Pedal-boat hirers drag boats and small trailers over soft sand several times a day, usually with three or four people. We make beach equipment and want to sell them a radio-controlled tracked tug with a lifting tow ball. One person walks beside it, drives the ball under a drawbar, lifts the drawbar and moves off. Some trolleys have low couplings and need a second, fixed ball.

The tug works in sun, rain, salt spray and blown sand, and is hosed down afterwards. It must stop by itself when the radio link is lost, and carry a key and an emergency stop. A dead tug must be rolled off the beach without opening its housing.

We have a metal workshop with welding and assembly. Regular suppliers cast, forge, mould, print, cut, bend, machine, extrude, coat and build electronics.

| Need | Target or limit |
|---|---|
| Volume | 40 a year |
| Couplings | 50 mm balls, ISO 1103 |
| Lifted ball, centre above ground | 430 mm or less when down, 500 mm or more when up |
| Fixed ball, centre | 250 to 320 mm |
| Weight on lifted ball | 100 kg in service, 150 kg at most |
| Pull on sand, 100 kg on the ball | 1,200 N steady, 1,500 N briefly |
| Speed | at least 2 km/h |
| Parking, power off | holds a 1 t trailer on a 10% ramp |
| Supply | 24 V, 1,500 W at full work, for 0.4 h |
| Mean ground pressure, 150 kg on the ball | 25 kPa |
| Length, width | 1,100 mm, 900 mm |
| Height with the ball down, ball excepted | 400 mm, to pass under drawbars |
| Mass | 200 kg |
| Cost to build | €9,000 |

# The design

**What sand and drawbar ask**

The ball carries 150 kg, or 1,471 N, while the tug pulls 1,500 N. My first estimate for the tug was 150 kg; its drawn pieces add up to about 175 kg. At a grip of 0.6 of the weight, (175 + 100) × 9.81 × 0.6 gives 1,620 N, just above the brief pull. Mass is therefore useful, and a light hull would gain nothing.

The tracks touch the ground over 492 mm. At 100 mm wide they would press 3,188 N / (2 × 0.492 × 0.10 m) = 32 kPa, which is too much. At 160 mm they press 20 kPa. I take a bought rubber track, 160 wide with 28 pitches of 60.

**A long arm over a short hull**

The ball must rise at least 70 mm and stay nearly upright. A vertical slide would do it, but its guides would stand in blown sand. A 250 mm arm at the front would swing 40 degrees for the 172 mm of travel I want. A long arm hinged on the front wall would take the length past 1,100 mm.

So the arm is hinged at the rear of the hull and lies over the lid. Its ball stands 597 mm from the pivot and needs only 17 degrees for a travel from 384 to 556 mm. The head plate's nose is bent down by 12 degrees, so the ball leans about 10 degrees forward when down and 7 back when up.

**Pushing close behind the ball**

A self-locking 24 V screw actuator pushes the arm 50 mm behind the ball. Its lever about the pivot is shortest with the ball down, at 425 mm. Ball load, arm weight and full pull then need (866 + 18 + 152) N m / 0.425 m = 2.4 kN; with the ball up they need 2.3 kN. The actuator gives 4 kN, and its 150 mm stroke at 8 mm/s takes 19 s.

This place also spares the frame. At the rod's pin the arm bends with about 137 N m, or 50 MPa in two 40 x 20 x 2 tubes. With the rod at mid-arm, the ball's weight alone would make about 430 N m and 155 MPa. The rod passes through a slot in the lid. Water gets in there and leaves by five 10 mm floor drains.

Each pivot takes up to 2.5 kN: half of 2.7 kN when pushing, plus 1.15 kN from a push 30 degrees off line. Acetal bushes run dry on clamped stainless sleeves, at 2,500 / (25 × 21.5) = 4.7 MPa. Grease would hold sand. Shims beside the bushes take up the welded widths of arm and hull.

**Turning two motors into the hull**

In-line gearmotors laid across the hull would need about 300 mm each, and there are 404 mm between the side walls. Worm gearmotors let the motors lie lengthwise. A worm box on the sprocket's own axis would reach 4 mm into the floor, and its shaft would carry the track's load. I set it higher and further back, and drive the sprocket by 10B-1 chain, 15 to 27 teeth.

Each gearmotor gives 35 N m at 100 rpm. At the sprocket that is 63 N m, and over its 105 mm pitch radius 600 N a side, or 1,200 N together, before losses in chain and track. Speed is 55.6 rpm × 0.66 m = 2.2 km/h. The 70 N m peak could give 2,400 N, so the controller limits current to 1,500 N of pull. Peak chain tension is 70 / 0.0382 = 1.8 kN, about a twelfth of the chain's breaking load.

The sprocket turns on a fixed axle held by the side wall and an inner post. With a packed track, full pull and weight the sprocket sees about 4.6 kN. At the axle's 25 mm step that is 4,600 × 88 / 1,530 = 265 MPa, against 345 for S355 bar of this thickness. That leaves out the notch: the step is drawn sharp, and needs a radius and a fatigue sum before release. The outer 6005 bearing takes 4.3 kN of its roughly 6.5 kN static rating.

**Brakes and tipping**

A strong brake would pitch the tug over when the ball is high. I use 1 N m spring brakes on the motors: 2 × 1 × 30 × 1.8 / 0.105 = 1,030 N at the tracks. The ramp asks for 1,175 kg × 9.81 × 0.10 = 1,150 N, so parking relies on the worms' friction for the rest. The gearmotors turn 500 W into 35 N m at 100 rpm, or 367 W, which is 73%. Driven backward they pass about 2 − 1 / 0.73 = 63%, so the brakes should hold 1,030 / 0.63 = 1,630 N; the ramp needs only a tenth to be lost.

With the ball fully up and 100 kg on it, I estimate tipping at 1,120 N. With 50 kg it is about 840 N. Through the worms' friction the brakes can give 1,630 N, and a 1 t trailer then puts up to 1,630 × 1,000 / 1,175 = 1,390 N on the ball, more than either. So a hard stop with the ball high is to be tested with light and full loads. It would tip, so the hull needs a skid under each end, to be tried in soft sand. Weight on a skid is lost to the tracks' grip, so for full forward pull with 100 kg on the ball they must bear at least (1,500 − 1,120) × 0.556 / (275 × 9.81) = 0.08 m further back. Four more links give 4 × 60 / 2 = 120 mm, which leaves something for the estimated weights; tensioners and switch boxes must move back as far, under a longer deck. A tilt sensor cuts the current limit back as the hull begins to pitch, and speed and ramps are halved above 450 mm. The batteries stand at the rear as counterweight, but only to a forward push on the ball.

**A tensioner that sand cannot jam**

The idler stands 150 mm outboard of its support. On a slide at a sandy friction of 0.5, it would bind unless the guide were longer than 150 mm. I hang it on a swinging arm instead, with a sprung M20 bolt pulling the foot. The spring, 48.5 N/mm set 30 mm short, gives 1,455 × 124 / 87 = 2,070 N at the idler. Driving forward at full force gives 2 × 750 = 1,500 N there, so the idler stays put. Sand can press it 15 mm further, to a solid stop at about 3.6 kN. The plastic swing bushes then see some 24 MPa, which needs testing.

**Plates and turnings for forty a year**

Casting or pressing tools would not pay at this volume, and a stainless hull would not fit the cost. The hull is laser-cut steel: 6 mm floor, 4 mm side and front walls, 3 mm folded tub. Tenons locate most of the plates for MIG welding. Zinc-rich primer and powder protect them. The hull narrows at the rear to 272 mm, which leaves recesses for the tensioners and a close tub for the batteries.

The arm is sawn tube. Road wheels and idlers are spun pans welded to a turned hub and a tube drum, and their bearing seats are bored after welding. Sprockets are 20 mm wear plate, because sand grinds them. The two switch boxes are sintered nylon, which needs no mould.

**Batteries, leads and stopping**

Two 12 V 50 Ah lead-acid batteries hold 1,200 Wh. Lithium would cost more and take away wanted weight. Both motors draw 24 × 2 × 27 = 1,296 W. The lift would add 168 W and, with brakes and controls, leave 10 W of the 1,500 W for stronger gearmotors. So the relay board must run it only while the tracks are told to stand; that interlock isn't in the model yet. Power runs through a 100 A fuse, a pull-out link plug and a contactor. Key, stop button or a lost link each drop the contactor, which cuts motors and lift and closes the brakes.

Leads enter the switch boxes through membrane grommets. Those that go on to the electronics in front are tied to two tongues of the deck. The actuator's lead has a loop for its swing.

**Assembly and getting it home**

The gearmotors go into the open hull, and their shafts pass out through the walls. Sprocket, road wheel and idler are stood in the loose track and slid onto their axles together. Chains, electrics, batteries, lid and arm follow. For a new track, the tension bolt and road wheel come off and the idler swings forward.

A jump lead at the link socket can drive a tug with a flat battery. Otherwise the chains come off at their spring links and it rolls.

**Check against the brief**

- Volume: no piece needs a dedicated mould or press tool, but the spun pans need two forms and a metal spinner, who isn't among the regular suppliers and must be found.
- Balls: met; both 50 mm, the lifted one from 384 to 556 mm, the fixed one at 282 mm.
- Ball load: met; 2.4 kN of the rod's 4 kN at 150 kg.
- Steady pull: missed with the ball fully up, where it tips at about 1,120 N, and sooner with a lighter load. Lower down it is missed too, since the drive gives 1,200 N only before losses; the gearmotors' rating must rise by what these are measured to be.
- Brief pull, 1,500 N: missed with the ball fully up, for the same reason, and still at 500 mm, where it tips at about (1,120 × 0.556 + 981 × 0.025) / 0.5 = 1,290 N; the longer tracks must cure both. To be tested lower down. With no weight on the ball, grip falls to about 1,030 N.
- Speed: up to 450 mm ball height 2.2 km/h without slip; over 9% slip in soft sand takes it below 2, so slip is to be measured before the gearmotors are chosen. Missed above that height, where speed is halved until stop tests with the skids allow more.
- Parking on the ramp: missed by the brakes alone, at 1,030 N of 1,150 N; with worm friction about 1,630 N, to be tested. If that falls short, the brakes must give 1,150 / 1,030 = 1.12 N m each. At a grip of 0.6 the tracks also need 1,150 / (0.6 × 9.81) − 175 = 20 kg on the ball. With the ball fully up and 50 kg on it, the trailer's 981 N would tip the tug, so this too needs the skids.
- Supply: 24 V met. Brakes and controls bring the 1,296 W to about 1,322 W; the power is to be measured, and 0.4 h is to be tested. The 178 W to spare allow 178 / (24 × 54) = 14% more torque; beyond it the drive must be geared down, at most to 2 km/h after slip.
- Ground pressure: met as a mean, 20 kPa.
- Length and width: met, 968 mm over the plug handle and 798 mm. The longer tracks take the length to about 1,088 mm, to be checked once drawn.
- Height: met, about 362 mm.
- Mass: about 175 kg from the drawn pieces; to be weighed with the changes listed below.
- Link loss, key and stop, salt, sand and hosing: to be tested. So is heat in the sun, as the drives lose 1,296 − 2 × 367 = 562 W inside the hull.
- Recovery: the chains come off outside the housing; rolling the tug over soft sand by hand is to be tested.
- Cost: not costed; quotes and workshop hours are to be added up before release. Painted steel, laser-cut plate, lead-acid batteries and bought tracks, chains and gearmotors serve it.

There are three more weak spots. The chains are unguarded, the brakes have no hand release, and the 100 A fuse is under a lid without a hatch. The last two stay open: the buyer must say whether a jump lead and taking off the chains will do, or a release lever and a hatch are needed. The chains can catch fingers and need guards that unbolt from outside. Their shape is still to be worked out: hull and track stand 33 mm apart, the chain's pins reach 4 mm past the track's inner edge, and the spring link must stay within reach.

Not yet in the model that follows:

- Before release: skids, longer tracks with tensioners and switch boxes moved back, chain guards, the lift's interlock, a radius at the sprocket axle's step, stronger gearmotors and full speed with the ball high.

design.py (build123d, millimetres) builds the pieces and their assembly, and ends with product, the parts list, where each made piece names the folder of its shop programs. Its other words: bodies: what moves as one, the first standing still; joins: how the copies of a body hold; joints: a tree, each at 0 in the pose drawn; stops: copies that meet at the end of a range; loops: pins that close a linkage; couples: gears, screws, belts and cables; rolls: how it runs on the floor; springs: their two ends; cables: drawn only; order: each copy with the way it comes from, and how far; show: about six seconds of the product at work; along: threaded on before the wire is fixed; carries: the load of its use; yearly: how many are made in a year; spec: the ratings, loads, sizes and flows of such a product; drives: what moves each axis; tools: tool points with their payload. Part 1 of 4:

FILE: design.py
"""Radio-controlled tracked beach tug with a lifting tow ball. x runs rearward, y to the right side, z up from the ground."""
import math

from build123d import *

LEFT, RIGHT = SIDES = (-1, 1)
BASED = (Align.CENTER, Align.CENTER, Align.MIN)
HUNG = (Align.CENTER, Align.CENTER, Align.MAX)

# Metric fasteners
PITCH = {3: 0.5, 4: 0.7, 5: 0.8, 6: 1, 8: 1.25, 10: 1.5, 12: 1.75, 16: 2, 20: 2.5}
CLEAR = {3: 3.4, 4: 4.5, 5: 5.5, 6: 6.6, 8: 9, 10: 11, 12: 13.5, 16: 17.5, 20: 20.5}
TAP_DRILL = {4: 3.3, 5: 4.2, 6: 5, 8: 6.8, 10: 8.5, 12: 10.2, 16: 14, 20: 17.5}
HEX_HEAD = {16: (24, 10), 20: (30, 12.5)}  # across flats, height
WASHER = {8: (8.4, 16, 1.6), 10: (10.5, 20, 2), 20: (21, 37, 3)}  # bore, outside, thickness
BEARINGS = {6005: (25, 47, 12, 32), 6204: (20, 47, 14, 28.6), 6205: (25, 52, 15, 33.6), 6904: (20, 37, 9, 25.6)}  # bore, outside, width, inner ring
CIRCLIPS = {12: (11.5, 1, 1.8, 3.3), 20: (19, 1.2, 2.6, 4), 25: (23.9, 1.2, 3, 4.4)}  # DIN 471: groove, thickness, width, lugs
BORE_CLIPS = {37: (39, 1.5, 3.6), 47: (49.5, 1.75, 4.4), 52: (55, 2, 4.7)}  # DIN 472: groove, thickness, width
GROOVE_PLAY = 0.1  # a circlip's groove is this much wider than the ring
SEAT_TIGHT, JOURNAL_TIGHT = 0.02, 0.012  # of the seat of a bearing ring that turns: N7 in a hub, m5 on a shaft
SLIP = 0.02  # a shaft lies this far under what is slid onto it, g6
WELD_PLAY = 0.3  # of a cut hole round a bar that is welded in
LEAD_IN, CENTRE_D = 0.5, 4
TENON_L, TENON_PLAY, PLUG_WELD_D = 30, 0.2, 12  # the hull's plates key into each other; the tenons are welded and ground flush
INSERTS = {4: (5, 6), 5: (6, 8)}  # heat-set: hole, length

# Hull
FRONT_X, REAR_X, HULL_Y, BELLY_Z, RIM_Z = -412, 418, 206, 68, 309
FLOOR_T, WALL_T, TUB_T, DOUBLER_T, PAD_T = 6, 4, 3, 8, 10
DOUBLER_L, DOUBLER_H, DOUBLER_TIP_H = 266, 76, 30  # behind the front ball
FLOOR_Z, INSIDE_Y, INSIDE_X = BELLY_Z + FLOOR_T, HULL_Y - WALL_T, FRONT_X + WALL_T
TUB_Y, TUB_X, LEDGE_Y, LEDGE_R = 136, 394, 192, 12
BULKHEAD_X = 28  # where the recesses begin
DECK_Z, APRON_X = 264, 210
APRON_Z = 200  # lower edge of the side wall behind the track's upper run
EAVE_Z, EAVE_NOTCHES = 261.5, ((APRON_X, 239), (271, 340))  # its lower edge over a switch panel
DECK_TOP = DECK_Z + TUB_T
DRAIN_D, DRAINS = 10, [(-230, 0), (60, 0), (130, 0), (378, -110), (378, 110)]  # the last three empty the battery bay, nose down or nose up
POST_Y, POST_W, POST_T, POST_TOP = 133, 50, 6, 25  # axle posts
SHELF_Z, SHELF_L, SHELF_Y = 164, 143, 45  # shelves for the electrics
SHELF_TOP, BOX_WINDOW, CONTROLLER_WINDOW = SHELF_Z + WALL_T, (90, 74), (84, 64)
GROMMET_HOLE, GROMMET_X, GROMMET_Y = 40, 305, 170  # over each switch panel, inside its gasket
GROMMET_LEADS = {  # where each lead pierces the grommet: rearward, outward, diameter
    LEFT: {"key in": (2, -6, 3), "key out": (8, -3, 3), "gauge": (-6, 2, 3), "aerial": (10, 10, 2)},
    RIGHT: {"fuse": (-2, -10, 8), "contactor": (-2, 10, 8), "minus": (-9, 0, 8), "stop in": (10, -7, 3), "stop out": (8, 4, 3), "aerial": (10, 10, 2)},
}
SAND_WINDOW_X, SAND_WINDOW_L, SAND_WINDOW_W = 130, 180, 36  # sand falls through the ledge under the swing arm
FRONT_TENON_Y, SHELF_TENON_X, DECK_TENON_X, BULKHEAD_TENON_Z = 120, (-360, -295), (120, 340), 160
TRAY_X, TRAY_Y, TIE_X, TIE_Y, TIE_W, TIE_T = -120, 171, (-95, -25), 196, 4.8, 1.2  # two tongues of the deck carry the cables forward

# Lid
LID_Z, LID_T, LID_PLAY, SKIRT = 315, 2, 1.5, 17
LID_X0, LID_X1, LID_Y = FRONT_X - LID_PLAY - LID_T, REAR_X + LID_PLAY + LID_T, HULL_Y + LID_PLAY + LID_T
LID_SCREW_X, LID_SCREW_Z = (-373, 312), 284
RIVET_NUT_D, RIVET_NUT_HEAD, RIVET_NUT_L, RIVET_NUT_THREAD = 9, (13, LID_PLAY), 12.5, 6.5  # as set; its head fills the lid's play
TAB_W, TAB_BLEND, TAB_TIP = 62, 10, 16  # the tab's flanks meet this far under its screw
SLOT_X0, SLOT_X1, SLOT_X2, SLOT_W, SLOT_TAIL_W = -253, -165, -134, 42, 28
GASKET_W, GASKET_T = 12, 6  # squeezed by a third

# Track
TRACK_Y, TRACK_W, TRACK_PITCH, TRACK_LINKS = 319, 160, 60, 28
BAND_T, EDGE_T, PATH_W, LUG_H = 15, 11, 118, 20
CORE_H, CORE_W, WINDOW_L, WINDOW_W, HORN_H, HORN_Y = 7, 16, 34, 24, 21, 26
FLUTES, FLUTE_DEPTH, SIPES, SIPE_PITCH, SIPE_W, SIPE_DEPTH = 3, 1.2, 4, 7, 1.5, 1  # down each lug's end, and across its crown
RUN_Z = LUG_H + BAND_T  # the face that the wheels roll on

# Track sprocket and its hub
SPROCKET_X, SPROCKET_R, SPROCKET_TEETH, SPROCKET_T, SPROCKET_TURN = -310, 95, 11, 20, 8
TOOTH_R, TOOTH_TIP_W, TOOTH_ROOT_W, BEVEL_W, BEVEL_ANGLE = 105, 16, 30, 7, 30
SPROCKET_Z = RUN_Z + SPROCKET_R
PITCH_R = SPROCKET_TEETH * TRACK_PITCH / (2 * math.pi)  # at the track's cords, 10 outside its running face
HUB_Y0, HUB_Y1, HUB_D, HUB_BORE, HUB_FLANGE_D, HUB_FLANGE_T, HUB_BOLT_R = 223, 330, 56, 43, 90, 12, 36  # behind the sprocket
HUB_FIT_D = HUB_D + 0.05  # the bore of what is centred on the hub
SEAL_D, SEAL_W, SEAL_ROOM, SEAL_SLEEVE_L = 35, 7, 8, 12  # lip seal 35 x 47 x 7 on a stainless sleeve
SPRING_PIN_D, SPRING_PIN_L = 8, 30
AXLE_Y0, SPROCKET_AXLE_D, SPROCKET_SHOULDER_D, SPROCKET_AXLE_Y1 = 127, 30, 36, 337
SEAL_SLEEVE_Y = HUB_Y0 + SEAL_W - SEAL_SLEEVE_L

# Idler and road wheel
IDLER_R, IDLER_GAP, IDLER_RIM, IDLER_HUB_D, IDLER_HUB_L = 106, 56, 22, 58, 70
ROAD_X, ROAD_R, ROAD_GAP, ROAD_RIM, ROAD_HUB_D, ROAD_HUB_L = -26, 84, 60, 27, 44, 96
PAN_T, PAN_R, HUB_COLLAR = 3, 6, 3
IDLER_DRUM_D, ROAD_DRUM_D, DRUM_WALL = 152.4, 101.6, 2  # a tube ties each pair of pans together inside the horns' reach
HUB_NECK_L, HUB_NECK_RELIEF = 12, 1  # a hub's inboard end, by which the welded wheel is held for boring
IDLER_Z, ROAD_Z = RUN_Z + IDLER_R, RUN_Z + ROAD_R
TOP_SLOPE = 2 * math.atan((IDLER_R - SPROCKET_R) / 492.5)  # of the upper run, in radians
WHEELBASE = (TRACK_LINKS * TRACK_PITCH - 2 * math.pi * PITCH_R - (math.pi + TOP_SLOPE) * (IDLER_R - SPROCKET_R)) / 2
IDLER_X = SPROCKET_X + WHEELBASE
ROAD_AXLE_D, ROAD_STOP_D, ROAD_STOP_L, ROAD_SHOULDER_D, ROAD_THREAD_L = 25, 30, 10, 24, 25
COLLAR_D, COLLAR_BORE, COLLAR_T, COLLAR_BOSS = 40, 16.5, 3, 1
SPROCKET_SPACER, IDLER_SPACER, ROAD_SPACER = (30, 26), (25, 21), (25, 21)  # tube between the inner rings: outside, bore
IDLER_AXLE_D, IDLER_SPIGOT_D, IDLER_SHOULDER_D, IDLER_AXLE_END = 35, 30, 28, 4

# Chain drive, 10B-1
CHAIN_PITCH, CHAIN_LINKS, CHAIN_SLOPE = 15.875, 38, 14.5
ROLLER_D, CHAIN_INNER, CHAIN_OVER_INNER, CHAIN_PLATE_T, CHAIN_PLATE_H, CHAIN_WAIST, CHAIN_PIN_D, CHAIN_PIN_L = 10.16, 9.65, 13.28, 1.6, 14.7, 11.8, 5.08, 19.6
WHEEL_TEETH, WHEEL_OD, PINION_TEETH, PINION_OD, CHAIN_TOOTH_T = 27, 144, 15, 83.2, 9.1
CHAIN_SPAN = 131.42  # between the axes, for 38 links
PINION_X = SPROCKET_X + CHAIN_SPAN * math.cos(math.radians(CHAIN_SLOPE))
PINION_Z = SPROCKET_Z + CHAIN_SPAN * math.sin(math.radians(CHAIN_SLOPE))
PINION_Y0, PINION_L, PINION_HUB_D = 208, 30, 57
CHAIN_FACE_Y = PINION_Y0 + PINION_L
CHAIN_Y = CHAIN_FACE_Y - CHAIN_TOOTH_T / 2
END_WASHER_D, END_WASHER_T, COUNTERSINK_D = 29, 5, 13.44  # for ISO 10642 M6

# Braked worm gearmotor, size 50, and its mounting
GEARBOX_Y, GEARBOX_W, GEARBOX_L, GEARBOX_TOP, WORM_OFFSET, GEARBOX_NOSE = 80, 85, 120, 84, 50, 80
GEARBOX_BOLT_R, GEARBOX_SPIGOT_D, OUTPUT_D, OUTPUT_L, WORM_WHEEL_D, WORM_WHEEL_W = 42.5, 70, 40, 92, 76, 20
MOTOR_D, MOTOR_L, BRAKE_D, BRAKE_L = 96, 165, 64, 34
BRACKET_T, BRACKET_W, BRACKET_FOOT, BRACKET_TOP, BRACKET_R = 8, 126, 78, 55, 15
BRACKET_Y = GEARBOX_Y + GEARBOX_W / 2
BRACKET_SCREW_Y, BRACKET_SCREWS, CHAIN_TAKE_UP = 56, (88, 22), 12
MOTOR_PAD_L, MOTOR_PAD_W, BRACKET_Z = 112, 44, FLOOR_Z + PAD_T
HOUSING_Y0, HOUSING_Y1, HOUSING_D, HOUSING_FLANGE_D, HOUSING_FLANGE_T, HOUSING_BORE = BRACKET_Y + BRACKET_T, 199, 64, 100, 10, 45
DRIVE_BEARING_Y = 178
BORE_CLIP_D, BORE_CLIP_T = BORE_CLIPS[BEARINGS[6205][1]][:2]
SHAFT_D, SHAFT_COLLAR_D, SHAFT_Y0, SHAFT_Y1 = 25, 30, GEARBOX_Y - OUTPUT_L / 2, CHAIN_FACE_Y - 0.5
KEY_W, KEY_H, KEY_SEAT, KEYWAY_TOP = 8, 7, 4, 15.8  # DIN 6885
GEARBOX_KEY_L, PINION_KEY_L, PINION_KEY_Y = 50, 28, PINION_Y0 + PINION_L / 2  # the pinion's key bears over its whole length: 33 MPa rated, 67 at the peak
FELT_T = 4

# Tensioner: the idler stands on an arm that hangs in two bushes, and the sprung bolt draws it rearward
TENSION_Y, TENSION_Z, SWING_Z = 169, 104, 228
YIELD, TAKE_UP = 10, 9  # degrees of the arm: 15 mm forward at the idler, and 14 rearward as the track wears
SWING_W, SWING_T, SWING_TOP, SWING_TAIL, SWING_FLOAT = 50, 40, 24, 22, 0.5
SWING_Y0, SWING_Y1, BARREL_DROP, IDLER_DROP = TENSION_Y - SWING_T / 2, TENSION_Y + SWING_T / 2, SWING_Z - TENSION_Z, SWING_Z - IDLER_Z
FORK_W, FORK_TOP, BARREL_SEAT_D, BARREL_PLAY, BARREL_NUT_L = 22, 17, 30, 0.2, 38
SWING_PIN_D, SWING_PIN_PLAY, SWING_GROOVE_D, SWING_GROOVE_W, SET_SCREW_L = 25, 0.05, 23, 11, 16
SWING_BUSH_D, SWING_BUSH_L, SWING_FLANGE_D, SWING_FLANGE_T = 28, 16.5, 35, 1.5
SWING_BOSS_D, SWING_BOSS_L, SWING_SPIGOT_D = 40, 11, 35
SWING_BOSS_OUT = SWING_T / 2 + SWING_FLOAT + SWING_FLANGE_T  # from the arm's middle to a boss
SWING_PIN_L = 2 * (SWING_BOSS_OUT + SWING_BOSS_L + WALL_T)
RIB_X, ABUTMENT_X, ABUTMENT_T, ABUTMENT_W, ABUTMENT_H, ABUTMENT_HOLE, SEAM_RELIEF = 130, 234, 8, LEDGE_Y - TUB_Y, 54, 21, 6
SPRING_X0, SPRING_L, SPRING_D, SPRING_WIRE, SPRING_COILS, SPRING_FREE = ABUTMENT_X + ABUTMENT_T, 128, 38, 6.5, 12, 158  # 48.5 N/mm: at the idler 2070 N as set, 3570 N at the stop
STOP_TUBE, STOP_TUBE_L = (24, 21), 106  # inside the spring, it ends the yield wherever the bolt is set
TENSION_BOLT_L, TENSION_THREAD_L = 220, 65  # its thread fills the barrel nut from new to worn, and enters it by 14 with the spring free

# Arm; u runs rearward from the pivot, h up from it
PIVOT_X, PIVOT_Z, ARM_RISE = 399, 283, 6
TUBE_W, TUBE_H, TUBE_WALL, TUBE_R, TUBE_BOTTOM = 40, 20, 2, 3, 33
RAIL_Y, HEAD_TUBE_Y, HEEL_U, KNEE_U, SPLAY, HEAD_TUBE_U = 237, 40, 25, -108, 35, -525
NECK_U = KNEE_U - (RAIL_Y - HEAD_TUBE_Y) / math.tan(math.radians(SPLAY))
DIAGONAL_L = (RAIL_Y - HEAD_TUBE_Y) / math.sin(math.radians(SPLAY))
REAR_CROSS_U, FRONT_CROSS_U, VENT_D, VENT_IN = -75, -274, 4, 10
REAR_CROSS_L = 2 * RAIL_Y - TUBE_W
FRONT_CROSS_L = 2 * (RAIL_Y - (KNEE_U - FRONT_CROSS_U) * math.tan(math.radians(SPLAY)) - TUBE_W / 2 / math.cos(math.radians(SPLAY)))
PLATE_T, HEAD_T, CAP_T, HEEL_T, HEEL_DROP = 5, 6, 2, 3, 20
HEAD_W, HEAD_L, NOSE_L, NOSE_DROP, NOSE_R = 120, 145, 90, 12, 8
BEND_U = HEAD_TUBE_U - CAP_T
HEAD_HOLE_D, HEAD_HOLE_X = 5, (21, 50, 100)
HEAD_SLOT_X = (-25, 53)  # the front end lies under the ball's flange, clear of the rod's eye
CHEEK_Y, CHEEK_TIP_U, CHEEK_KNEE_U, CHEEK_PAD_U, CHEEK_PAD_T = 218, -152, -10, -20, 3
CHEEK_OUTLINE = [(CHEEK_TIP_U, TUBE_BOTTOM), (CHEEK_TIP_U, TUBE_BOTTOM - 5), (CHEEK_KNEE_U, -HEEL_DROP), (HEEL_U, -HEEL_DROP), (HEEL_U, TUBE_BOTTOM)]
BOSS_D, BOSS_L, BOSS_SPIGOT_D = 30, 21, 25
BUSH_BORE, BUSH_D, BUSH_FLANGE_D, BUSH_FLANGE_T, BUSH_NOSE_D, ARM_FLOAT = 25, 30, 40, 5, 28, 0.5
SHIM_D, SHIM_BORE, SHIM_T, SHIMS = 42, BUSH_D + 0.2, 1, 2  # DIN 988; none to four a side take up 4 mm either way in the widths of arm and hull as welded
BUSH_Y, BUSH_SHANK_L = CHEEK_Y - SHIMS * SHIM_T, PLATE_T + CHEEK_PAD_T + 2 * SHIMS * SHIM_T  # the shank is long enough for the cheek wherever it stands
BUSH_L, BUSH_TIGHT, SLEEVE_D = BUSH_Y + BUSH_SHANK_L - HULL_Y - ARM_FLOAT, 0.1, BUSH_BORE - 0.2
PIVOT_WASHER_Y = BUSH_Y + BUSH_SHANK_L + ARM_FLOAT

# Tow balls, ISO 1103
BALL_D, BALL_FLAT_D, BALL_NECK_D, BALL_H, BALL_FOOT_D, BALL_AT = 50, 18, 29, 33, 38, 54
FLANGE_L, FLANGE_W, FLANGE_T = 64, 100, 6
FLANGE_SCREWS = [(dx, s * 38) for s in SIDES for dx in (-22, 0, 22)]
BALL_FOOT_H, BALL_BLEND, BALL_SPIGOT_D, BALL_SPIGOT_L = 3, 4, 20, 5  # the foot is welded to the flange all round, 15 MPa at 1500 N
HITCH_Z, HITCH_REACH, HITCH_RISE, HITCH_BOLT_Y, HITCH_W, HITCH_H, HITCH_T = 220, 75, 62, 45, 130, 50, 12

# Lift actuator
FOOT_X, FOOT_Z, EYE_U, EYE_H = -357, 115, -541, 40
RETRACTED, STROKE, ROD_D, EYE_D, EYE_W, PIN_D, PIN_HOLE = 310, 150, 20, 22, 29, 12, 12.2
LUG_Y = HEAD_TUBE_Y - TUBE_W / 2 - PLATE_T
PIN_FLOAT = 1.5  # the circlip still reaches its groove where the lugs stand wide as welded and coated
PIN_GRIP, PIN_HEAD_D, PIN_HEAD_T = 2 * (LUG_Y + PLATE_T) + PIN_FLOAT, 18, 3
FOOT_BASE_L, FOOT_BASE_W, FOOT_SCREWS = 68, 84, (44, 60)
ACT_GEAR_Z, ACT_GEAR_H, ACT_GEAR_W, ACT_MOTOR_X, ACT_MOTOR_D, ACT_MOTOR_L = 18, 45, 52, 46, 44, 102
ACT_BACK, ACT_BELLY, ACT_W, ACT_CAP_Z, ACT_NOSE_Z = 23, 17, 36, 256, 272

# Switch panels: closed boxes under the deck
PANEL_T, PANEL_R, PANEL_X0, PANEL_X1, PANEL_W, PANEL_Z = 3, 4, 228, 368, 64, 148
PANEL_FIN_X, PANEL_FIN_Z, PANEL_RIM, PANEL_RIM_H = 205, 168, 6, 4
PANEL_GASKET_T, PANEL_TOP = 3, DECK_Z - 2  # four posts stop on the deck with the foam squeezed by a third
PANEL_X, PANEL_L, PANEL_POSTS, PANEL_POST_D, PANEL_POST_H = (PANEL_X0 + PANEL_X1) / 2, PANEL_X1 - PANEL_X0, (116, 40), 11, 13
SHIELD_T, SHIELD_X, SHIELD_Y, SHIELD_L, SHIELD_Z, SHIELD_LIP = 2, 75, 201.5, 84, 138, 30  # ahead of each swing arm
SHIELD_SCREWS, SHIELD_SCREW_Y, CLINCH_HOLE = 50, 183, 8.75
SWITCH_Y, SWITCH_HOLE, KEY_Z, GAUGE_Z, GAUGE_HOLE, STOP_Z, SOCKET_Z = 169, 22.3, 233, 181, 40.3, 224, 172
AERIAL_X, AERIAL_Z, AERIAL_L, AERIAL_W, AERIAL_T = 345, 218, 45, 8, 1  # behind each panel's outer wall, clear of the track
KEY_WASHER_D, KEY_WASHER_T = 32, 2
NECK_L, CONTACT_TONGUE = 14, (10, 14, 6)  # the contact block clips into the operator's neck
GAUGE_FACE_D, GAUGE_FACE_T, GAUGE_FACE_Z = 46, 2, 7
SOCKET_W, SOCKET_H, SOCKET_SCREW, SOCKET_BOSS_L = 37, 16, 14, 7
PLUG_TIGHT = 0.04
LOCK_H, BARREL_D, BARREL_L, KEY_HOLE_X, KEY_BLADE_W, RING_R = 24, 18, 20, 46, 7.5, 10.5

# Batteries and electrics
BATTERY_L, BATTERY_W, BATTERY_H, BATTERY_X = 257, 132, 200, (188.5, 320.5)
STRIP_L, STRIP_W, STRIP_T, STRIP_Y = 240, 25, 3, 75  # the batteries stand on two rubber strips, and water runs under them to the drains
BATTERY_Z = FLOOR_Z + STRIP_T
BATTERY_TOP, TERMINAL_X, TERMINAL_Y, TERMINAL_H = BATTERY_Z + BATTERY_H, 44, 105, 8
BAR_X, BAR_W, BAR_SCREW_Y, BAR_SPACER_L, BAR_FOAM_T = sum(BATTERY_X) / 2, 50, 152, 15, 9
BAR_T, BAR_Z = 4, DECK_TOP + RIVET_NUT_HEAD[1] + BAR_SPACER_L
HANDLE_POCKET, HANDLE_W, HANDLE_T = (64, 110, 26), 20, 8
STOP_BAR_L, STOP_BAR_H, STOP_BAR_TOE, STOP_TENON_Y, BATTERY_PLAY = 100, 30, 12, 90, 4.5  # foam on all four sides takes up the cases' 2 mm of scatter
STOP_BAR_X = BATTERY_X[0] - BATTERY_W / 2 - BATTERY_PLAY
BUFFER_L, BUFFER_H, BUFFER_T, BUFFER_Z = 80, 25, 6, 91
FUSE_SCREW_Y, FUSE_STUD_Y = 44, 25
CONTROLLER_X, CONTROLLER_Y, CONTROLLER_L, CONTROLLER_W, CONTROLLER_HOLES = -338, -145, 115, 90, (103, 78)
RECEIVER_X, RECEIVER_Y, RECEIVER_SCREW = -340, 62, 30
CONTACTOR_X, CONTACTOR_Y, CONTACTOR_SCREW, CONTACTOR_H, STUD_X, STUD_L, DIODE_LUG_T = -335, -73, 38, 64, 16, 14, 1.5
BREAKER_X, BREAKER_Y, BREAKER_SCREW = -278, -75, 19
BOX_X, BOX_Y, BOX_L, BOX_W, BOX_H, BOX_T, BOX_SCREW = -336, 141, 116, 100, 48, 3, 64
GLAND_PITCH, GLAND_Z, BOX_COVER_SCREWS = 25, 32, (104, 88)
GLAND_SIZES, GLAND_THREAD_L, GLAND_BORE = {12: (15, 22), 16: (19, 25)}, 8, 6.5  # thread: across flats, height
TWIN_GLAND_PITCH, TWIN_WIRE_D, TWIN_WIRE_Y = 30, 3, 2.2  # the two supplies are pairs of single wires, and each wire has a hole of its own in the seal
BOARD_L, BOARD_W, BOARD_T, BOARD_R, BOARD_Z, BOARD_HOLES = 92, 88, 1.6, 3, 9, (82, 78)
BOX_POSTS = ((BOX_COVER_SCREWS, BOX_H, 9), (BOARD_HOLES, BOARD_Z, 7.5))  # spacing, height, depth of the M3 thread
PLUG_X, PLUG_Y, PLUG_Z, LIFT_PLUG = 32, -28, 26, (29.5, -11.5)  # the board's two rows of sockets, each behind its gland, and the socket amid the lift's bridge


def corners(spacing):
    return [(i * spacing[0] / 2, j * spacing[1] / 2) for i in SIDES for j in SIDES]


def bolt_circle(radius, start=0):
    return [(radius * math.cos(math.radians(a)), radius * math.sin(math.radians(a))) for a in range(start, 360, 90)]


BRACKET_BOLTS = [(PINION_X + dx, s * (BRACKET_Y + BRACKET_SCREW_Y) + dy) for s in SIDES for dx, dy in corners(BRACKET_SCREWS)]
FOOT_BOLTS = [(FOOT_X + dx, dy) for dx, dy in corners(FOOT_SCREWS)]
CONTROLLER_SCREWS = [(CONTROLLER_X + dx, CONTROLLER_Y + dy) for dx, dy in corners(CONTROLLER_HOLES)]
LEFT_SHELF_TAPS = CONTROLLER_SCREWS + [(CONTACTOR_X + s * CONTACTOR_SCREW, CONTACTOR_Y) for s in SIDES] + [(BREAKER_X, BREAKER_Y + s * BREAKER_SCREW) for s in SIDES]
RIGHT_SHELF_TAPS = [(RECEIVER_X + s * RECEIVER_SCREW, RECEIVER_Y) for s in SIDES] + [(BOX_X + s * BOX_SCREW, BOX_Y) for s in SIDES]
SIDE_GLANDS, REAR_GLANDS = [(k - 1.5) * GLAND_PITCH for k in range(4)], [0, TWIN_GLAND_PITCH]  # receiver, motor controller, contactor, lift; lift supply, control supply
GLANDS = [*(Plane.XZ.offset(BOX_W / 2) * Location((x, GLAND_Z)) for x in SIDE_GLANDS), *(Plane.YZ.offset(BOX_L / 2) * Location((y, GLAND_Z)) for y in REAR_GLANDS)]
GLAND_THREADS = [12] * len(SIDE_GLANDS) + [16] * len(REAR_GLANDS)
PANEL_SCREWS = [(PANEL_X + dx, s * SWITCH_Y + dy) for s in SIDES for dx, dy in corners(PANEL_POSTS)]
SHIELD_BOLTS = [(SHIELD_X + i * SHIELD_SCREWS / 2, s * SHIELD_SCREW_Y) for s in SIDES for i in SIDES]
NOSE = Location((0, 0, -NOSE_R), (0, -NOSE_DROP, 0)) * Location((0, 0, NOSE_R))  # the nose's underside, in the head plate


# ---------------------------------------------------------------- shared features

def half_section(*points):
    """The (radius, z) outline of a turned piece."""
    with BuildSketch(Plane.XZ, mode=Mode.PRIVATE) as section:
        with BuildLine():
            Polyline(*points, close=True)
        make_face()
    return section.sketch


def angle_section(plane, a, b, t, radius=None):
    """A sheet folded square at the origin, with legs a and b outside; the inside radius is one thickness unless given."""
    radius = radius or t
    with BuildSketch(plane, mode=Mode.PRIVATE) as section:
        with BuildLine():
            Polyline((0, 0), (a, 0), (a, t), (t, t), (t, b), (0, b), close=True)
        make_face()
        fillet(section.vertices().sort_by_distance((t, t, 0))[0], radius)
        fillet(section.vertices().sort_by_distance((0, 0, 0))[0], radius + t)
    return section.sketch


def blind_thread(d, depth):
    """The room of a tapped hole that runs down from z = 0; the drill goes three pitches deeper."""
    r, floor = TAP_DRILL[d] / 2, depth + 3 * PITCH[d]
    section = half_section((0, 0), (d / 2, 0), (d / 2, -depth), (r, -depth), (r, -floor), (0, -floor - 0.6 * r))
    with BuildPart(mode=Mode.PRIVATE) as room:
        revolve(section, Axis.Z)
    return room.part


def circlip_groove(d, z, before, after):
    """Outline points of a DIN 471 groove that begins at z, between those radii."""
    groove, t = CIRCLIPS[d][:2]
    return [(before, z), (groove / 2, z), (groove / 2, z + t + GROOVE_PLAY), (after, z + t + GROOVE_PLAY)]


def plain_sleeve(d, bore, length):
    with BuildPart(mode=Mode.PRIVATE) as sleeve:
        Cylinder(d / 2, length, align=BASED)
        Hole(bore / 2)
    return sleeve.part


def mortise(length, t):
    """The slot or notch for a tenon."""
    return length + TENON_PLAY, t + TENON_PLAY


# ---------------------------------------------------------------- hull

def make_floor():
    with BuildPart() as floor:
        with BuildSketch() as plan:
            half = [(INSIDE_X, INSIDE_Y), (BULKHEAD_X, INSIDE_Y), (BULKHEAD_X, LEDGE_Y), (TUB_X, LEDGE_Y)]
            Polygon(*[(x, -y) for x, y in half], *half[::-1], align=None)
            fillet(plan.vertices().group_by(Axis.X)[-1], LEDGE_R)
            with Locations((SPROCKET_X, 0), (ROAD_X, 0)):
                Rectangle(TENON_L, 2 * HULL_Y)
            with Locations(*[(INSIDE_X, s * FRONT_TENON_Y) for s in SIDES]):
                Rectangle(2 * WALL_T, TENON_L)
            with Locations(*[(x, s * (POST_Y + POST_T / 2)) for s in SIDES for x in (SPROCKET_X, ROAD_X)]):
                Rectangle(*mortise(TENON_L, POST_T), mode=Mode.SUBTRACT)
            for x, y, t in ((ABUTMENT_X + ABUTMENT_T / 2, TUB_Y + ABUTMENT_W / 2, ABUTMENT_T), (STOP_BAR_X - POST_T / 2, STOP_TENON_Y, POST_T)):
                with Locations((x, -y), (x, y)):
                    Rectangle(*mortise(TENON_L, t), rotation=90, mode=Mode.SUBTRACT)
            with Locations(*[(SAND_WINDOW_X, s * (TUB_Y + LEDGE_Y) / 2) for s in SIDES]):
                RectangleRounded(SAND_WINDOW_L, SAND_WINDOW_W, 10, mode=Mode.SUBTRACT)
        extrude(amount=FLOOR_T)
        with Locations(*DRAINS):
            Hole(DRAIN_D / 2)
        with Locations(*FOOT_BOLTS):
            Hole(CLEAR[8] / 2)
        with Locations(*BRACKET_BOLTS):  # the tap runs out here under the motor pads
            Hole(CLEAR[10] / 2)
        with Locations(*[(PINION_X, s * (BRACKET_Y + BRACKET_SCREW_Y)) for s in SIDES]):
            with GridLocations(BRACKET_SCREWS[0] / 2, 0, 2, 1):
                Hole(PLUG_WELD_D / 2)
    return floor.part


def make_motor_pad():
    with BuildPart() as pad:
        with BuildSketch():
            RectangleRounded(MOTOR_PAD_L, MOTOR_PAD_W, 6)
        extrude(amount=PAD_T)
        with Locations(*corners(BRACKET_SCREWS)):
            Hole(10 / 2)
        with GridLocations(BRACKET_SCREWS[0] / 2, 0, 2, 1):  # two pins locate it on the floor for tacking, then the holes are plug-welded
            Hole(PLUG_WELD_D / 2)
    return pad.part


def make_side_wall():
    with BuildPart() as wall:
        with BuildSketch() as side:
            Polygon((FRONT_X, BELLY_Z), (BULKHEAD_X, BELLY_Z), (BULKHEAD_X, APRON_Z), (APRON_X, APRON_Z), (APRON_X, EAVE_Z), (REAR_X, EAVE_Z), (REAR_X, RIM_Z), (FRONT_X, RIM_Z), align=None)
            fillet(side.vertices().sort_by_distance((REAR_X, EAVE_Z, 0))[0], 2 * TUB_T)
            for x0, x1 in EAVE_NOTCHES:
                with Locations((x0, EAVE_Z)):
                    Rectangle(x1 - x0, DECK_Z - EAVE_Z, align=Align.MIN, mode=Mode.SUBTRACT)
            with Locations((SPROCKET_X, BELLY_Z), (ROAD_X, BELLY_Z)):
                Rectangle(TENON_L + TENON_PLAY, 2 * FLOOR_T, mode=Mode.SUBTRACT)
            with Locations((BULKHEAD_X, BULKHEAD_TENON_Z)):
                Rectangle(2 * TUB_T, TENON_L + TENON_PLAY, mode=Mode.SUBTRACT)
            with Locations(*[(x, SHELF_Z + WALL_T / 2) for x in SHELF_TENON_X]):
                Rectangle(*mortise(TENON_L, WALL_T), mode=Mode.SUBTRACT)
            with Locations((RIB_X + WALL_T / 2, SWING_Z)):
                Rectangle(*mortise(TENON_L, WALL_T), rotation=90, mode=Mode.SUBTRACT)
            with Locations((PINION_X, PINION_Z)):
                SlotCenterToCenter(CHAIN_TAKE_UP, SHAFT_COLLAR_D + 3, mode=Mode.SUBTRACT)  # behind the pinion
            for x, z, d in ((SPROCKET_X, SPROCKET_Z, SPROCKET_AXLE_D), (ROAD_X, ROAD_Z, ROAD_AXLE_D), (IDLER_X, SWING_Z, SWING_SPIGOT_D), (PIVOT_X, PIVOT_Z, BOSS_SPIGOT_D)):
                with Locations((x, z)):
                    Circle((d + WELD_PLAY) / 2, mode=Mode.SUBTRACT)
        extrude(amount=WALL_T)
        with Locations(*[(x, LID_SCREW_Z) for x in LID_SCREW_X]):
            Hole(RIVET_NUT_D / 2)
    return wall.part


def make_front_wall():
    with BuildPart() as wall:
        with Locations((0, (BELLY_Z + RIM_Z) / 2)):
            Box(2 * INSIDE_Y, RIM_Z - BELLY_Z, WALL_T, align=BASED)
        with Locations(*[(s * FRONT_TENON_Y, BELLY_Z) for s in SIDES]):
            Box(TENON_L + TENON_PLAY, 2 * FLOOR_T, WALL_T, align=BASED, mode=Mode.SUBTRACT)
        with Locations(*[(s * HITCH_BOLT_Y, HITCH_Z) for s in SIDES]):
            Hole(CLEAR[16] / 2)
    return wall.part


def make_tow_doubler():
    with BuildPart() as doubler:
        with BuildSketch() as face:
            half = [(HITCH_W / 2, -DOUBLER_H / 2), (DOUBLER_L / 2, -DOUBLER_TIP_H / 2), (DOUBLER_L / 2, DOUBLER_TIP_H / 2), (HITCH_W / 2, DOUBLER_H / 2)]
            Polygon(*half, *[(-x, -y) for x, y in half], align=None)
            fillet(face.vertices(), 10)
        extrude(amount=DOUBLER_T)
        with GridLocations(2 * HITCH_BOLT_Y, 0, 2, 1):
            Hole(CLEAR[16] / 2)
    return doubler.part


def recess_wall(up):
    """The bulkhead and one side of the tub in one fold; x runs rearward, y outward, z is centred and points up (1) or down (-1)."""
    x0, middle, half = BULKHEAD_X - TUB_T, (DECK_Z + FLOOR_Z) / 2, (DECK_Z - FLOOR_Z) / 2
    width = INSIDE_Y - TUB_Y + TUB_T
    section = angle_section(Plane.XY, TUB_X - BULKHEAD_X, width, TUB_T)
    with BuildPart() as wall:
        extrude(section, amount=half, both=True)
        with Locations(*[(x - x0, TUB_T / 2, up * half) for x in DECK_TENON_X]):
            Box(TENON_L, TUB_T, 2 * TUB_T)
        with Locations((TUB_T / 2, width, up * (BULKHEAD_TENON_Z - middle))):
            Box(TUB_T, 2 * WALL_T, TENON_L)
        with Locations(Plane.XZ * Location((IDLER_X - x0, up * (SWING_Z - middle)))):
            Hole((SWING_SPIGOT_D + WELD_PLAY) / 2)
    return wall.part


def make_left_recess_wall():
    return recess_wall(-1)


def make_right_recess_wall():
    return recess_wall(1)


def make_rear_wall():
    with BuildPart() as wall:
        Box(2 * TUB_Y, DECK_Z - FLOOR_Z, TUB_T, align=BASED)
        with Locations((0, (DECK_Z - FLOOR_Z) / 2)):
            Box(TENON_L, 2 * TUB_T, TUB_T, align=BASED)
    return wall.part


def make_deck():
    """Roofs both recesses and folds up into the hull's rear band."""
    section = angle_section(Plane((REAR_X, 0, 0), x_dir=(-1, 0, 0), z_dir=(0, 1, 0)), REAR_X - BULKHEAD_X + TUB_T, RIM_Z - DECK_Z, TUB_T)
    with BuildPart() as deck:
        extrude(section, amount=INSIDE_Y, both=True)
        with BuildSketch():
            RectangleRounded(2 * (TUB_X - TUB_T), 2 * (TUB_Y - TUB_T), 1.5)  # the batteries pass here
            with Locations(*[(x, 0) for x in DECK_TENON_X]):
                Rectangle(TENON_L + TENON_PLAY, 2 * TUB_Y)
            Rectangle(2 * TUB_X, TENON_L + TENON_PLAY)
        extrude(amount=TUB_T, mode=Mode.SUBTRACT)
        with BuildSketch():
            with Locations(*[(TRAY_X, s * (TRAY_Y + INSIDE_Y) / 2) for s in SIDES]):
                Rectangle(BULKHEAD_X - TRAY_X, INSIDE_Y - TRAY_Y, align=(Align.MIN, Align.CENTER))
            with Locations(*[(x, s * TIE_Y) for s in SIDES for x in TIE_X]):
                SlotCenterToCenter(TIE_W + 1, TUB_T, mode=Mode.SUBTRACT)
        extrude(amount=TUB_T)
        with Locations(*[(GROMMET_X, s * GROMMET_Y) for s in SIDES]):
            Hole(GROMMET_HOLE / 2)
        with Locations(*SHIELD_BOLTS):
            Hole(CLEAR[6] / 2)
        with Locations(*PANEL_SCREWS):
            Hole(CLEAR[5] / 2)
        with Locations(*[(BAR_X, s * BAR_SCREW_Y) for s in SIDES]):
            Hole(RIVET_NUT_D / 2)
    return deck.part


def axle_post(height, d):
    with BuildPart() as post:
        with BuildSketch() as face:
            with Locations((0, (POST_TOP - height) / 2)):
                Rectangle(POST_W, height + POST_TOP)
            fillet(face.vertices().group_by(Axis.Y)[-1], 15)
            with Locations((0, -height)):
                Rectangle(TENON_L, 2 * FLOOR_T)
            Circle((d + WELD_PLAY) / 2, mode=Mode.SUBTRACT)
        extrude(amount=POST_T)
    return post.part


def make_sprocket_post():
    return axle_post(SPROCKET_Z - FLOOR_Z, SPROCKET_AXLE_D)


def make_road_post():
    return axle_post(ROAD_Z - FLOOR_Z, ROAD_AXLE_D)


def make_foot_base():
    with BuildPart() as base:
        with BuildSketch():
            RectangleRounded(FOOT_BASE_L, FOOT_BASE_W, 6)
        extrude(amount=PAD_T)
        with Locations(*corners(FOOT_SCREWS)):
            Hole(8 / 2)
    return base.part


def make_foot_lug():
    with BuildPart() as lug:
        with BuildSketch() as face:
            ground, half = FLOOR_Z + PAD_T - FOOT_Z, FOOT_BASE_L / 2 - 6
            Polygon((-half, ground), (half, ground), (12, 15), (-12, 15), align=None)
            fillet(face.vertices().group_by(Axis.Y)[-1], 12)
        extrude(amount=PLATE_T)
        Hole(PIN_HOLE / 2)
    return lug.part


def shelf(side, taps, unit, window):
    with BuildPart() as plate:
        with BuildSketch() as plan:
            with Locations((INSIDE_X + SHELF_L / 2, side * (INSIDE_Y + SHELF_Y) / 2)):
                Rectangle(SHELF_L, INSIDE_Y - SHELF_Y)
            fillet(plan.vertices().sort_by_distance((0, 0, 0))[0], 10)
            chamfer(plan.vertices().sort_by_distance((INSIDE_X, side * INSIDE_Y, 0))[0], 8)  # clears the corner seam
            with Locations(*[(x, side * INSIDE_Y) for x in SHELF_TENON_X]):
                Rectangle(TENON_L, 2 * WALL_T)
            with Locations(unit):
                RectangleRounded(*window, 10, mode=Mode.SUBTRACT)  # no water stands under the largest unit
        extrude(amount=WALL_T)
        with Locations(*taps):
            Hole(4 / 2)
    return plate.part


def make_left_shelf():
    return shelf(LEFT, LEFT_SHELF_TAPS, (CONTROLLER_X, CONTROLLER_Y), CONTROLLER_WINDOW)


def make_right_shelf():
    return shelf(RIGHT, RIGHT_SHELF_TAPS, (BOX_X, BOX_Y), BOX_WINDOW)


def make_battery_stop():
    """Its toes set the width of the tub."""
    with BuildPart() as stop:
        with BuildSketch() as face:
            Rectangle(STOP_BAR_L, STOP_BAR_H, align=(Align.CENTER, Align.MIN))
            fillet(face.vertices().group_by(Axis.Y)[-1], 6)
            Rectangle(2 * (TUB_Y - TUB_T), STOP_BAR_TOE, align=(Align.CENTER, Align.MIN))
            with GridLocations(2 * STOP_TENON_Y, 0, 2, 1):
                Rectangle(TENON_L, 2 * FLOOR_T)
        extrude(amount=POST_T)
    return stop.part


def make_pivot_boss():
    c, r, spigot = LEAD_IN, BOSS_D / 2, BOSS_SPIGOT_D / 2
    section = half_section((0, -BOSS_L), (r - c, -BOSS_L), (r, c - BOSS_L), (r, 0), (spigot, 0), (spigot, WALL_T - c), (spigot - c, WALL_T), (0, WALL_T))
    with BuildPart() as boss:
        revolve(section, Axis.Z)
        Hole(20 / 2)
    return boss.part


def make_sprocket_axle():
    """z is the distance from the hull's middle, here and in the other axles, hubs and shafts."""
    c, r, d, end = LEAD_IN, SPROCKET_AXLE_D / 2, BEARINGS[6005][0], SPROCKET_AXLE_Y1
    shoulder, seat, stop = HUB_Y0 + SEAL_ROOM, (d - SLIP) / 2, SPROCKET_SHOULDER_D / 2
    section = half_section((0, AXLE_Y0), (r - 1, AXLE_Y0), (r, AXLE_Y0 + 1), (r, HULL_Y), (stop, HULL_Y), (stop, SEAL_SLEEVE_Y), (r, SEAL_SLEEVE_Y), (r, shoulder - c), (r - c, shoulder), (seat, shoulder),
                           *circlip_groove(d, HUB_Y1, seat, seat), (seat, end - 1), (seat - 1, end), (0, end))
    thread = blind_thread(10, 16)
    with BuildPart() as axle:
        revolve(section, Axis.Z)
        with Locations((0, 0, end)):
            add(thread, mode=Mode.SUBTRACT)  # takes the welding jig's screw
    return axle.part


def make_seal_sleeve():  # set with retaining compound
    r, bore = SEAL_D / 2, SPROCKET_AXLE_D / 2 + SLIP
    section = half_section((bore + LEAD_IN, 0), (r, 0), (r, SEAL_SLEEVE_L - 1.5), (r - LEAD_IN, SEAL_SLEEVE_L), (bore, SEAL_SLEEVE_L), (bore, LEAD_IN))
    with BuildPart() as sleeve:
        revolve(section, Axis.Z)
    return sleeve.part


def make_road_axle():
    c, r, seat, step = LEAD_IN, ROAD_AXLE_D / 2, (BEARINGS[6904][0] - SLIP) / 2, ROAD_SHOULDER_D / 2
    y0, y1 = TRACK_Y - ROAD_HUB_L / 2, TRACK_Y + ROAD_HUB_L / 2
    end, stop = y1 + ROAD_THREAD_L, ROAD_STOP_D / 2
    section = half_section((0, AXLE_Y0), (r - 1, AXLE_Y0), (r, AXLE_Y0 + 1), (r, HULL_Y), (stop, HULL_Y), (stop, HULL_Y + ROAD_STOP_L), (r, HULL_Y + 2 * ROAD_STOP_L), (r, y0 - 2), (step, y0),
                           (seat, y0), (seat, y1 - 1 - c), (seat - c, y1 - 1), (8, y1 - 1), (8, end - 1.5), (6.5, end), (CENTRE_D / 2, end), (0, end - CENTRE_D / 2))
    with BuildPart() as axle:
        revolve(section, Axis.Z)
    return axle.part


# ---------------------------------------------------------------- lid and panels

def make_lid():
    """z = 0 is the top face."""
    length, middle, bend = LID_X1 - LID_X0, (LID_X0 + LID_X1) / 2, 2 * LID_T
    screw_z = LID_SCREW_Z - LID_Z
    with BuildPart() as lid:
        with Locations((middle, 0)):
            Box(length, 2 * LID_Y, SKIRT, align=HUNG)
        fillet(lid.edges().group_by(Axis.Z)[-1], bend)
        with BuildPart(mode=Mode.SUBTRACT) as inside:
            with Locations((middle, 0, -LID_T)):
                Box(length - 2 * LID_T, 2 * (LID_Y - LID_T), SKIRT, align=HUNG)
            fillet(inside.edges().group_by(Axis.Z)[-1], LID_T)
        with Locations((middle, 0)):
            with GridLocations(length, 2 * LID_Y, 2, 2):  # corner reliefs
                Box(2 * bend + 1, 2 * bend + 1, bend + 0.5, align=HUNG, mode=Mode.SUBTRACT)
            with GridLocations(length - 2 * LID_T, 2 * (LID_Y - LID_T) - 0.5, 2, 2):
                Box(2 * LID_T, 0.5, SKIRT, align=HUNG, mode=Mode.SUBTRACT)
        with BuildSketch(Plane.XZ.offset(LID_Y - LID_T), Plane.XZ.offset(-LID_Y)) as tabs:
            for x in LID_SCREW_X:
                Polygon((x - TAB_W / 2, -SKIRT), (x, screw_z - TAB_TIP), (x + TAB_W / 2, -SKIRT), align=None)
                with Locations((x, -SKIRT)):
                    Rectangle(TAB_W + TAB_BLEND, LID_T, align=(Align.CENTER, Align.MIN))
            fillet(tabs.vertices().group_by(Axis.Y)[0], 8)
            fillet([tabs.vertices().sort_by_distance((x + s * TAB_W / 2, -SKIRT, 0))[0] for x in LID_SCREW_X for s in SIDES], TAB_BLEND)
            with Locations(*[(x, screw_z) for x in LID_SCREW_X]):
                Circle(CLEAR[6] / 2, mode=Mode.SUBTRACT)
        extrude(amount=LID_T)
        with BuildSketch():
            with Locations(((SLOT_X0 + SLOT_X1) / 2, 0)):
                RectangleRounded(SLOT_X1 - SLOT_X0, SLOT_W, 2)
            with Locations(((SLOT_X0 + SLOT_X2) / 2, 0)):
                RectangleRounded(SLOT_X2 - SLOT_X0, SLOT_TAIL_W, 2)
        extrude(amount=-LID_T, mode=Mode.SUBTRACT)
    return lid.part


def make_lid_gasket():
    length, width = LID_X1 - LID_X0 - 4 * LID_T, 2 * LID_Y - 4 * LID_T
    with BuildPart() as gasket:
        with BuildSketch():
            Rectangle(length, width)
            Rectangle(length - 2 * GASKET_W, width - 2 * GASKET_W, mode=Mode.SUBTRACT)
        extrude(amount=-GASKET_T)
    return gasket.part

def switch_panel(side):
    """A box that is open only toward the deck, with the switches in its rear face and a fin that reaches forward; y = 0 is its middle."""
    t, height, inside_l, inside_w = PANEL_T, PANEL_TOP - PANEL_Z, PANEL_L - 2 * PANEL_T, PANEL_W - 2 * PANEL_T
    posts, block = [(PANEL_X + dx, dy) for dx, dy in corners(PANEL_POSTS)], inside_w - PANEL_POSTS[1]
    with BuildPart() as panel:
        with Locations((PANEL_X, 0, PANEL_Z)):
            Box(PANEL_L, PANEL_W, height, align=BASED)
        fillet(panel.edges().filter_by(Axis.Y).group_by(Axis.Z)[0], PANEL_R)
        with Locations((PANEL_X, 0, PANEL_Z + t)):
            Box(inside_l, inside_w, height - t - PANEL_RIM_H, align=BASED, mode=Mode.SUBTRACT)
            Box(PANEL_L - 2 * PANEL_RIM, PANEL_W - 2 * PANEL_RIM, height, align=BASED, mode=Mode.SUBTRACT)
        with Locations((PANEL_FIN_X, side * (PANEL_W - t) / 2, PANEL_FIN_Z)):
            Box(PANEL_X0 - PANEL_FIN_X, t, PANEL_TOP - PANEL_FIN_Z, align=(Align.MIN, Align.CENTER, Align.MIN))
        with Locations(*[(x, y, PANEL_TOP) for x, y in posts]):
            Box(block, block, PANEL_POST_H - (DECK_Z - PANEL_TOP), align=HUNG)
        with Locations(*[(x, y, DECK_Z) for x, y in posts]):
            Cylinder(PANEL_POST_D / 2, PANEL_POST_H, align=HUNG)
            Hole(INSERTS[5][0] / 2, INSERTS[5][1] + 1.5)
        face = Plane.YZ.offset(PANEL_X1)
        with Locations(face * Location((0, KEY_Z if side == LEFT else STOP_Z))):
            Hole(SWITCH_HOLE / 2, t)
        if side == LEFT:
            with Locations(face * Location((0, GAUGE_Z))):
                Hole(GAUGE_HOLE / 2, t)
        else:
            with Locations(*[face * Location((0, SOCKET_Z + s * SOCKET_SCREW)) for s in SIDES]):
                Cylinder(INSERTS[4][0], t + SOCKET_BOSS_L, align=HUNG)
                Hole(INSERTS[4][0] / 2, INSERTS[4][1] + 1.5)
            with BuildSketch(face):
                with Locations((0, SOCKET_Z)):
                    RectangleRounded(SOCKET_W + 0.6, SOCKET_H + 0.6, 1)
            extrude(amount=-t, mode=Mode.SUBTRACT)
    return panel.part


def make_left_panel():
    return switch_panel(LEFT)


def make_right_panel():
    return switch_panel(RIGHT)


def make_panel_gasket():
    with BuildPart() as gasket:
        with BuildSketch():
            Rectangle(PANEL_L, PANEL_W)
            Rectangle(PANEL_L - 2 * PANEL_RIM, PANEL_W - 2 * PANEL_RIM, mode=Mode.SUBTRACT)
        extrude(amount=PANEL_GASKET_T)
    return gasket.part


def make_sand_shield():
    """Closes the recess ahead of a swing arm. It hangs from z = 0, and its lip points to +y."""
    section = angle_section(Plane((0, 0, 0), x_dir=(0, 1, 0), z_dir=(-1, 0, 0)), SHIELD_LIP, DECK_Z - SHIELD_Z, SHIELD_T)
    with BuildPart() as shield:
        extrude(section, amount=SHIELD_L / 2, both=True)
        fillet(shield.edges().filter_by(Axis.Y).group_by(Axis.Z)[0], 5)
        with Locations(*[(s * SHIELD_SCREWS / 2, SHIELD_Y - SHIELD_SCREW_Y) for s in SIDES]):
            Hole(CLINCH_HOLE / 2, SHIELD_T)
    return shield.part


def make_battery_bar():
    with BuildPart() as bar:
        with BuildSketch():
            RectangleRounded(BAR_W, 2 * BAR_SCREW_Y + 24, 6)
        extrude(amount=BAR_T)
        with GridLocations(0, 2 * BAR_SCREW_Y, 1, 2):
            Hole(CLEAR[6] / 2)
        with GridLocations(0, 2 * FUSE_SCREW_Y, 1, 2):
            Hole(4 / 2)
    return bar.part


# ---------------------------------------------------------------- arm

def mitred_tube(length, start, end, vent=False):
    """40 x 20 tube along x from 0 to length; a mitre moves its end by tan(angle) * y."""
    with BuildPart() as tube:
        with BuildSketch(Plane.YZ.offset(-TUBE_W)):
            RectangleRounded(TUBE_W, TUBE_H, TUBE_R)
            RectangleRounded(TUBE_W - 2 * TUBE_WALL, TUBE_H - 2 * TUBE_WALL, TUBE_R - TUBE_WALL, mode=Mode.SUBTRACT)
        extrude(amount=length + 2 * TUBE_W)
        for x, mitre, keep in ((0, start, Keep.TOP), (length, end, Keep.BOTTOM)):
            split(bisect_by=Plane((x, 0, 0), z_dir=Vector(1, 0, 0).rotate(Axis.Z, -mitre)), keep=keep)
        if vent:
            with Locations(Plane.XZ.offset(TUBE_W / 2) * Location((vent_place(start), 0))):
                Hole(VENT_D / 2, TUBE_WALL)
    return tube.part


def vent_place(mitre):
    return VENT_IN - math.tan(math.radians(mitre)) * TUBE_W / 2


def make_rail():
    return mitred_tube(HEEL_U - KNEE_U, -SPLAY / 2, 0)


def make_diagonal():
    return mitred_tube(DIAGONAL_L, SPLAY / 2, SPLAY / 2)


def make_head_tube():
    return mitred_tube(NECK_U - HEAD_TUBE_U, 0, -SPLAY / 2)


def make_rear_cross_member():
    return mitred_tube(REAR_CROSS_L, 0, 0, vent=True)


def make_front_cross_member():
    return mitred_tube(FRONT_CROSS_L, SPLAY, -SPLAY, vent=True)


def make_head_plate():
    """The origin lies on the underside, where the nose begins to bend down."""
    with BuildPart() as plate:
        with BuildSketch() as back:
            Rectangle(HEAD_L, HEAD_W, align=(Align.MIN, Align.CENTER))
            fillet(back.vertices().group_by(Axis.X)[-1], 5)
        extrude(amount=HEAD_T)
        revolve(plate.faces().sort_by(Axis.X)[0], Axis((0, 0, -NOSE_R), (0, -1, 0)), NOSE_DROP)
        with BuildSketch(Plane(NOSE)) as nose:
            Rectangle(NOSE_L, HEAD_W, align=(Align.MAX, Align.CENTER))
            fillet(nose.vertices().group_by(Axis.X)[0], 8)
            with Locations(*[(x - BALL_AT, y) for x, y in FLANGE_SCREWS]):
                Circle(8 / 2, mode=Mode.SUBTRACT)
        extrude(amount=HEAD_T)
        for plane, reach in ((Plane.XY, HEAD_SLOT_X[1]), (Plane(NOSE), HEAD_SLOT_X[0])):  # the rod's eye rises into this slot
            with BuildSketch(plane) as slot:
                with Locations((reach / 2 - math.copysign(2, reach), 0)):
                    Rectangle(abs(reach) + 4, 2 * LUG_Y)
                fillet(slot.vertices().group_by(Axis.X)[-1 if reach > 0 else 0], 3)
            extrude(amount=2 * HEAD_T, both=True, mode=Mode.SUBTRACT)
        with Locations(*[(x, s * HEAD_TUBE_Y) for s in SIDES for x in HEAD_HOLE_X]):
            Hole(HEAD_HOLE_D / 2)
    return plate.part


def make_head_lug():
    """Carries the rod's pin at the origin and props the nose."""
    top = TUBE_BOTTOM + TUBE_H - EYE_H
    ridge = BEND_U - EYE_U - NOSE_R * math.tan(math.radians(NOSE_DROP / 2))
    tip = -46
    tip_h = top - (ridge - tip) * math.tan(math.radians(NOSE_DROP))
    with BuildPart() as lug:
        with BuildSketch() as face:
            Polygon((tip, tip_h), (tip, tip_h - 4), (0, -13), (45, top - TUBE_H + TUBE_R), (45, top), (ridge, top), align=None)
            fillet(face.vertices().group_by(Axis.Y)[0] + face.vertices().sort_by_distance((ridge, top, 0))[:1], 13)
        extrude(amount=PLATE_T)
        Hole(PIN_HOLE / 2)
    return lug.part


def make_cheek():
    with BuildPart() as cheek:
        with BuildSketch():
            Polygon(*CHEEK_OUTLINE, align=None)
        extrude(amount=PLATE_T)
        Hole(BUSH_D / 2)
    return cheek.part


def make_cheek_pad():
    """Doubles the cheek round the pivot, on its outside."""
    with BuildPart() as pad:
        with BuildSketch():
            Polygon(*CHEEK_OUTLINE, align=None)
            split(bisect_by=Plane.YZ.offset(CHEEK_PAD_U))
        extrude(amount=CHEEK_PAD_T)
        Hole(BUSH_D / 2)
    return pad.part


def make_heel_plate():
    half, top = TUBE_W / 2, TUBE_BOTTOM + TUBE_H
    with BuildPart() as plate:
        with BuildSketch() as face:
            Polygon((-half, top), (-half, -HEEL_DROP), (0, -HEEL_DROP), (half, 2), (half, top), align=None)
            fillet(face.vertices(), TUBE_R)
        extrude(amount=HEEL_T)
    return plate.part


def make_tube_cap():
    with BuildPart() as cap:
        with BuildSketch():
            RectangleRounded(TUBE_W - 1, TUBE_H - 1, TUBE_R - 0.5)
        extrude(amount=CAP_T)
        Hole(VENT_D / 2)  # vents the rail while it is welded, and is stopped with sealant after coating
    return cap.part


def make_pivot_bush():
    """z = 0 lies on the flange's outer face, under the shims. The nose passes under the lid's skirt to the side wall, which keeps the bush in and takes the arm's thrust."""
    c, bore, r, flange, nose = LEAD_IN, (BUSH_BORE + BUSH_TIGHT) / 2, (BUSH_D + BUSH_TIGHT) / 2, BUSH_FLANGE_D / 2, BUSH_NOSE_D / 2
    end = BUSH_SHANK_L
    section = half_section((bore, end - BUSH_L), (nose, end - BUSH_L), (nose, -BUSH_FLANGE_T), (flange, -BUSH_FLANGE_T), (flange, 0), (r, 0), (r, end - c), (r - c, end), (bore + c, end), (bore, end - c))
    with BuildPart() as bush:
        revolve(section, Axis.Z)
    return bush.part


def make_pivot_sleeve():
    with BuildPart() as sleeve:
        Cylinder(SLEEVE_D / 2, PIVOT_WASHER_Y - HULL_Y, align=BASED)
        chamfer(sleeve.edges().group_by(Axis.Z)[0], LEAD_IN)
        Hole(20.2 / 2)
    return sleeve.part


def make_actuator_pin():
    c, r, head, end = 2 * LEAD_IN, (PIN_D - 0.05) / 2, PIN_HEAD_D / 2, PIN_GRIP + 4
    section = half_section((0, -PIN_HEAD_T), (head - LEAD_IN, -PIN_HEAD_T), (head, LEAD_IN - PIN_HEAD_T), (head, 0), (r, 0), *circlip_groove(PIN_D, PIN_GRIP, r, r), (r, end - c), (r - c, end), (0, end))
    with BuildPart() as pin:
        revolve(section, Axis.Z)
    return pin.part


def make_ball_flange():
    with BuildPart() as flange:
        with BuildSketch():
            RectangleRounded(FLANGE_L, FLANGE_W, 10)
        extrude(amount=FLANGE_T)
        Hole((BALL_SPIGOT_D + WELD_PLAY) / 2)
        with Locations(*FLANGE_SCREWS):
            Hole(CLEAR[8] / 2)
    return flange.part
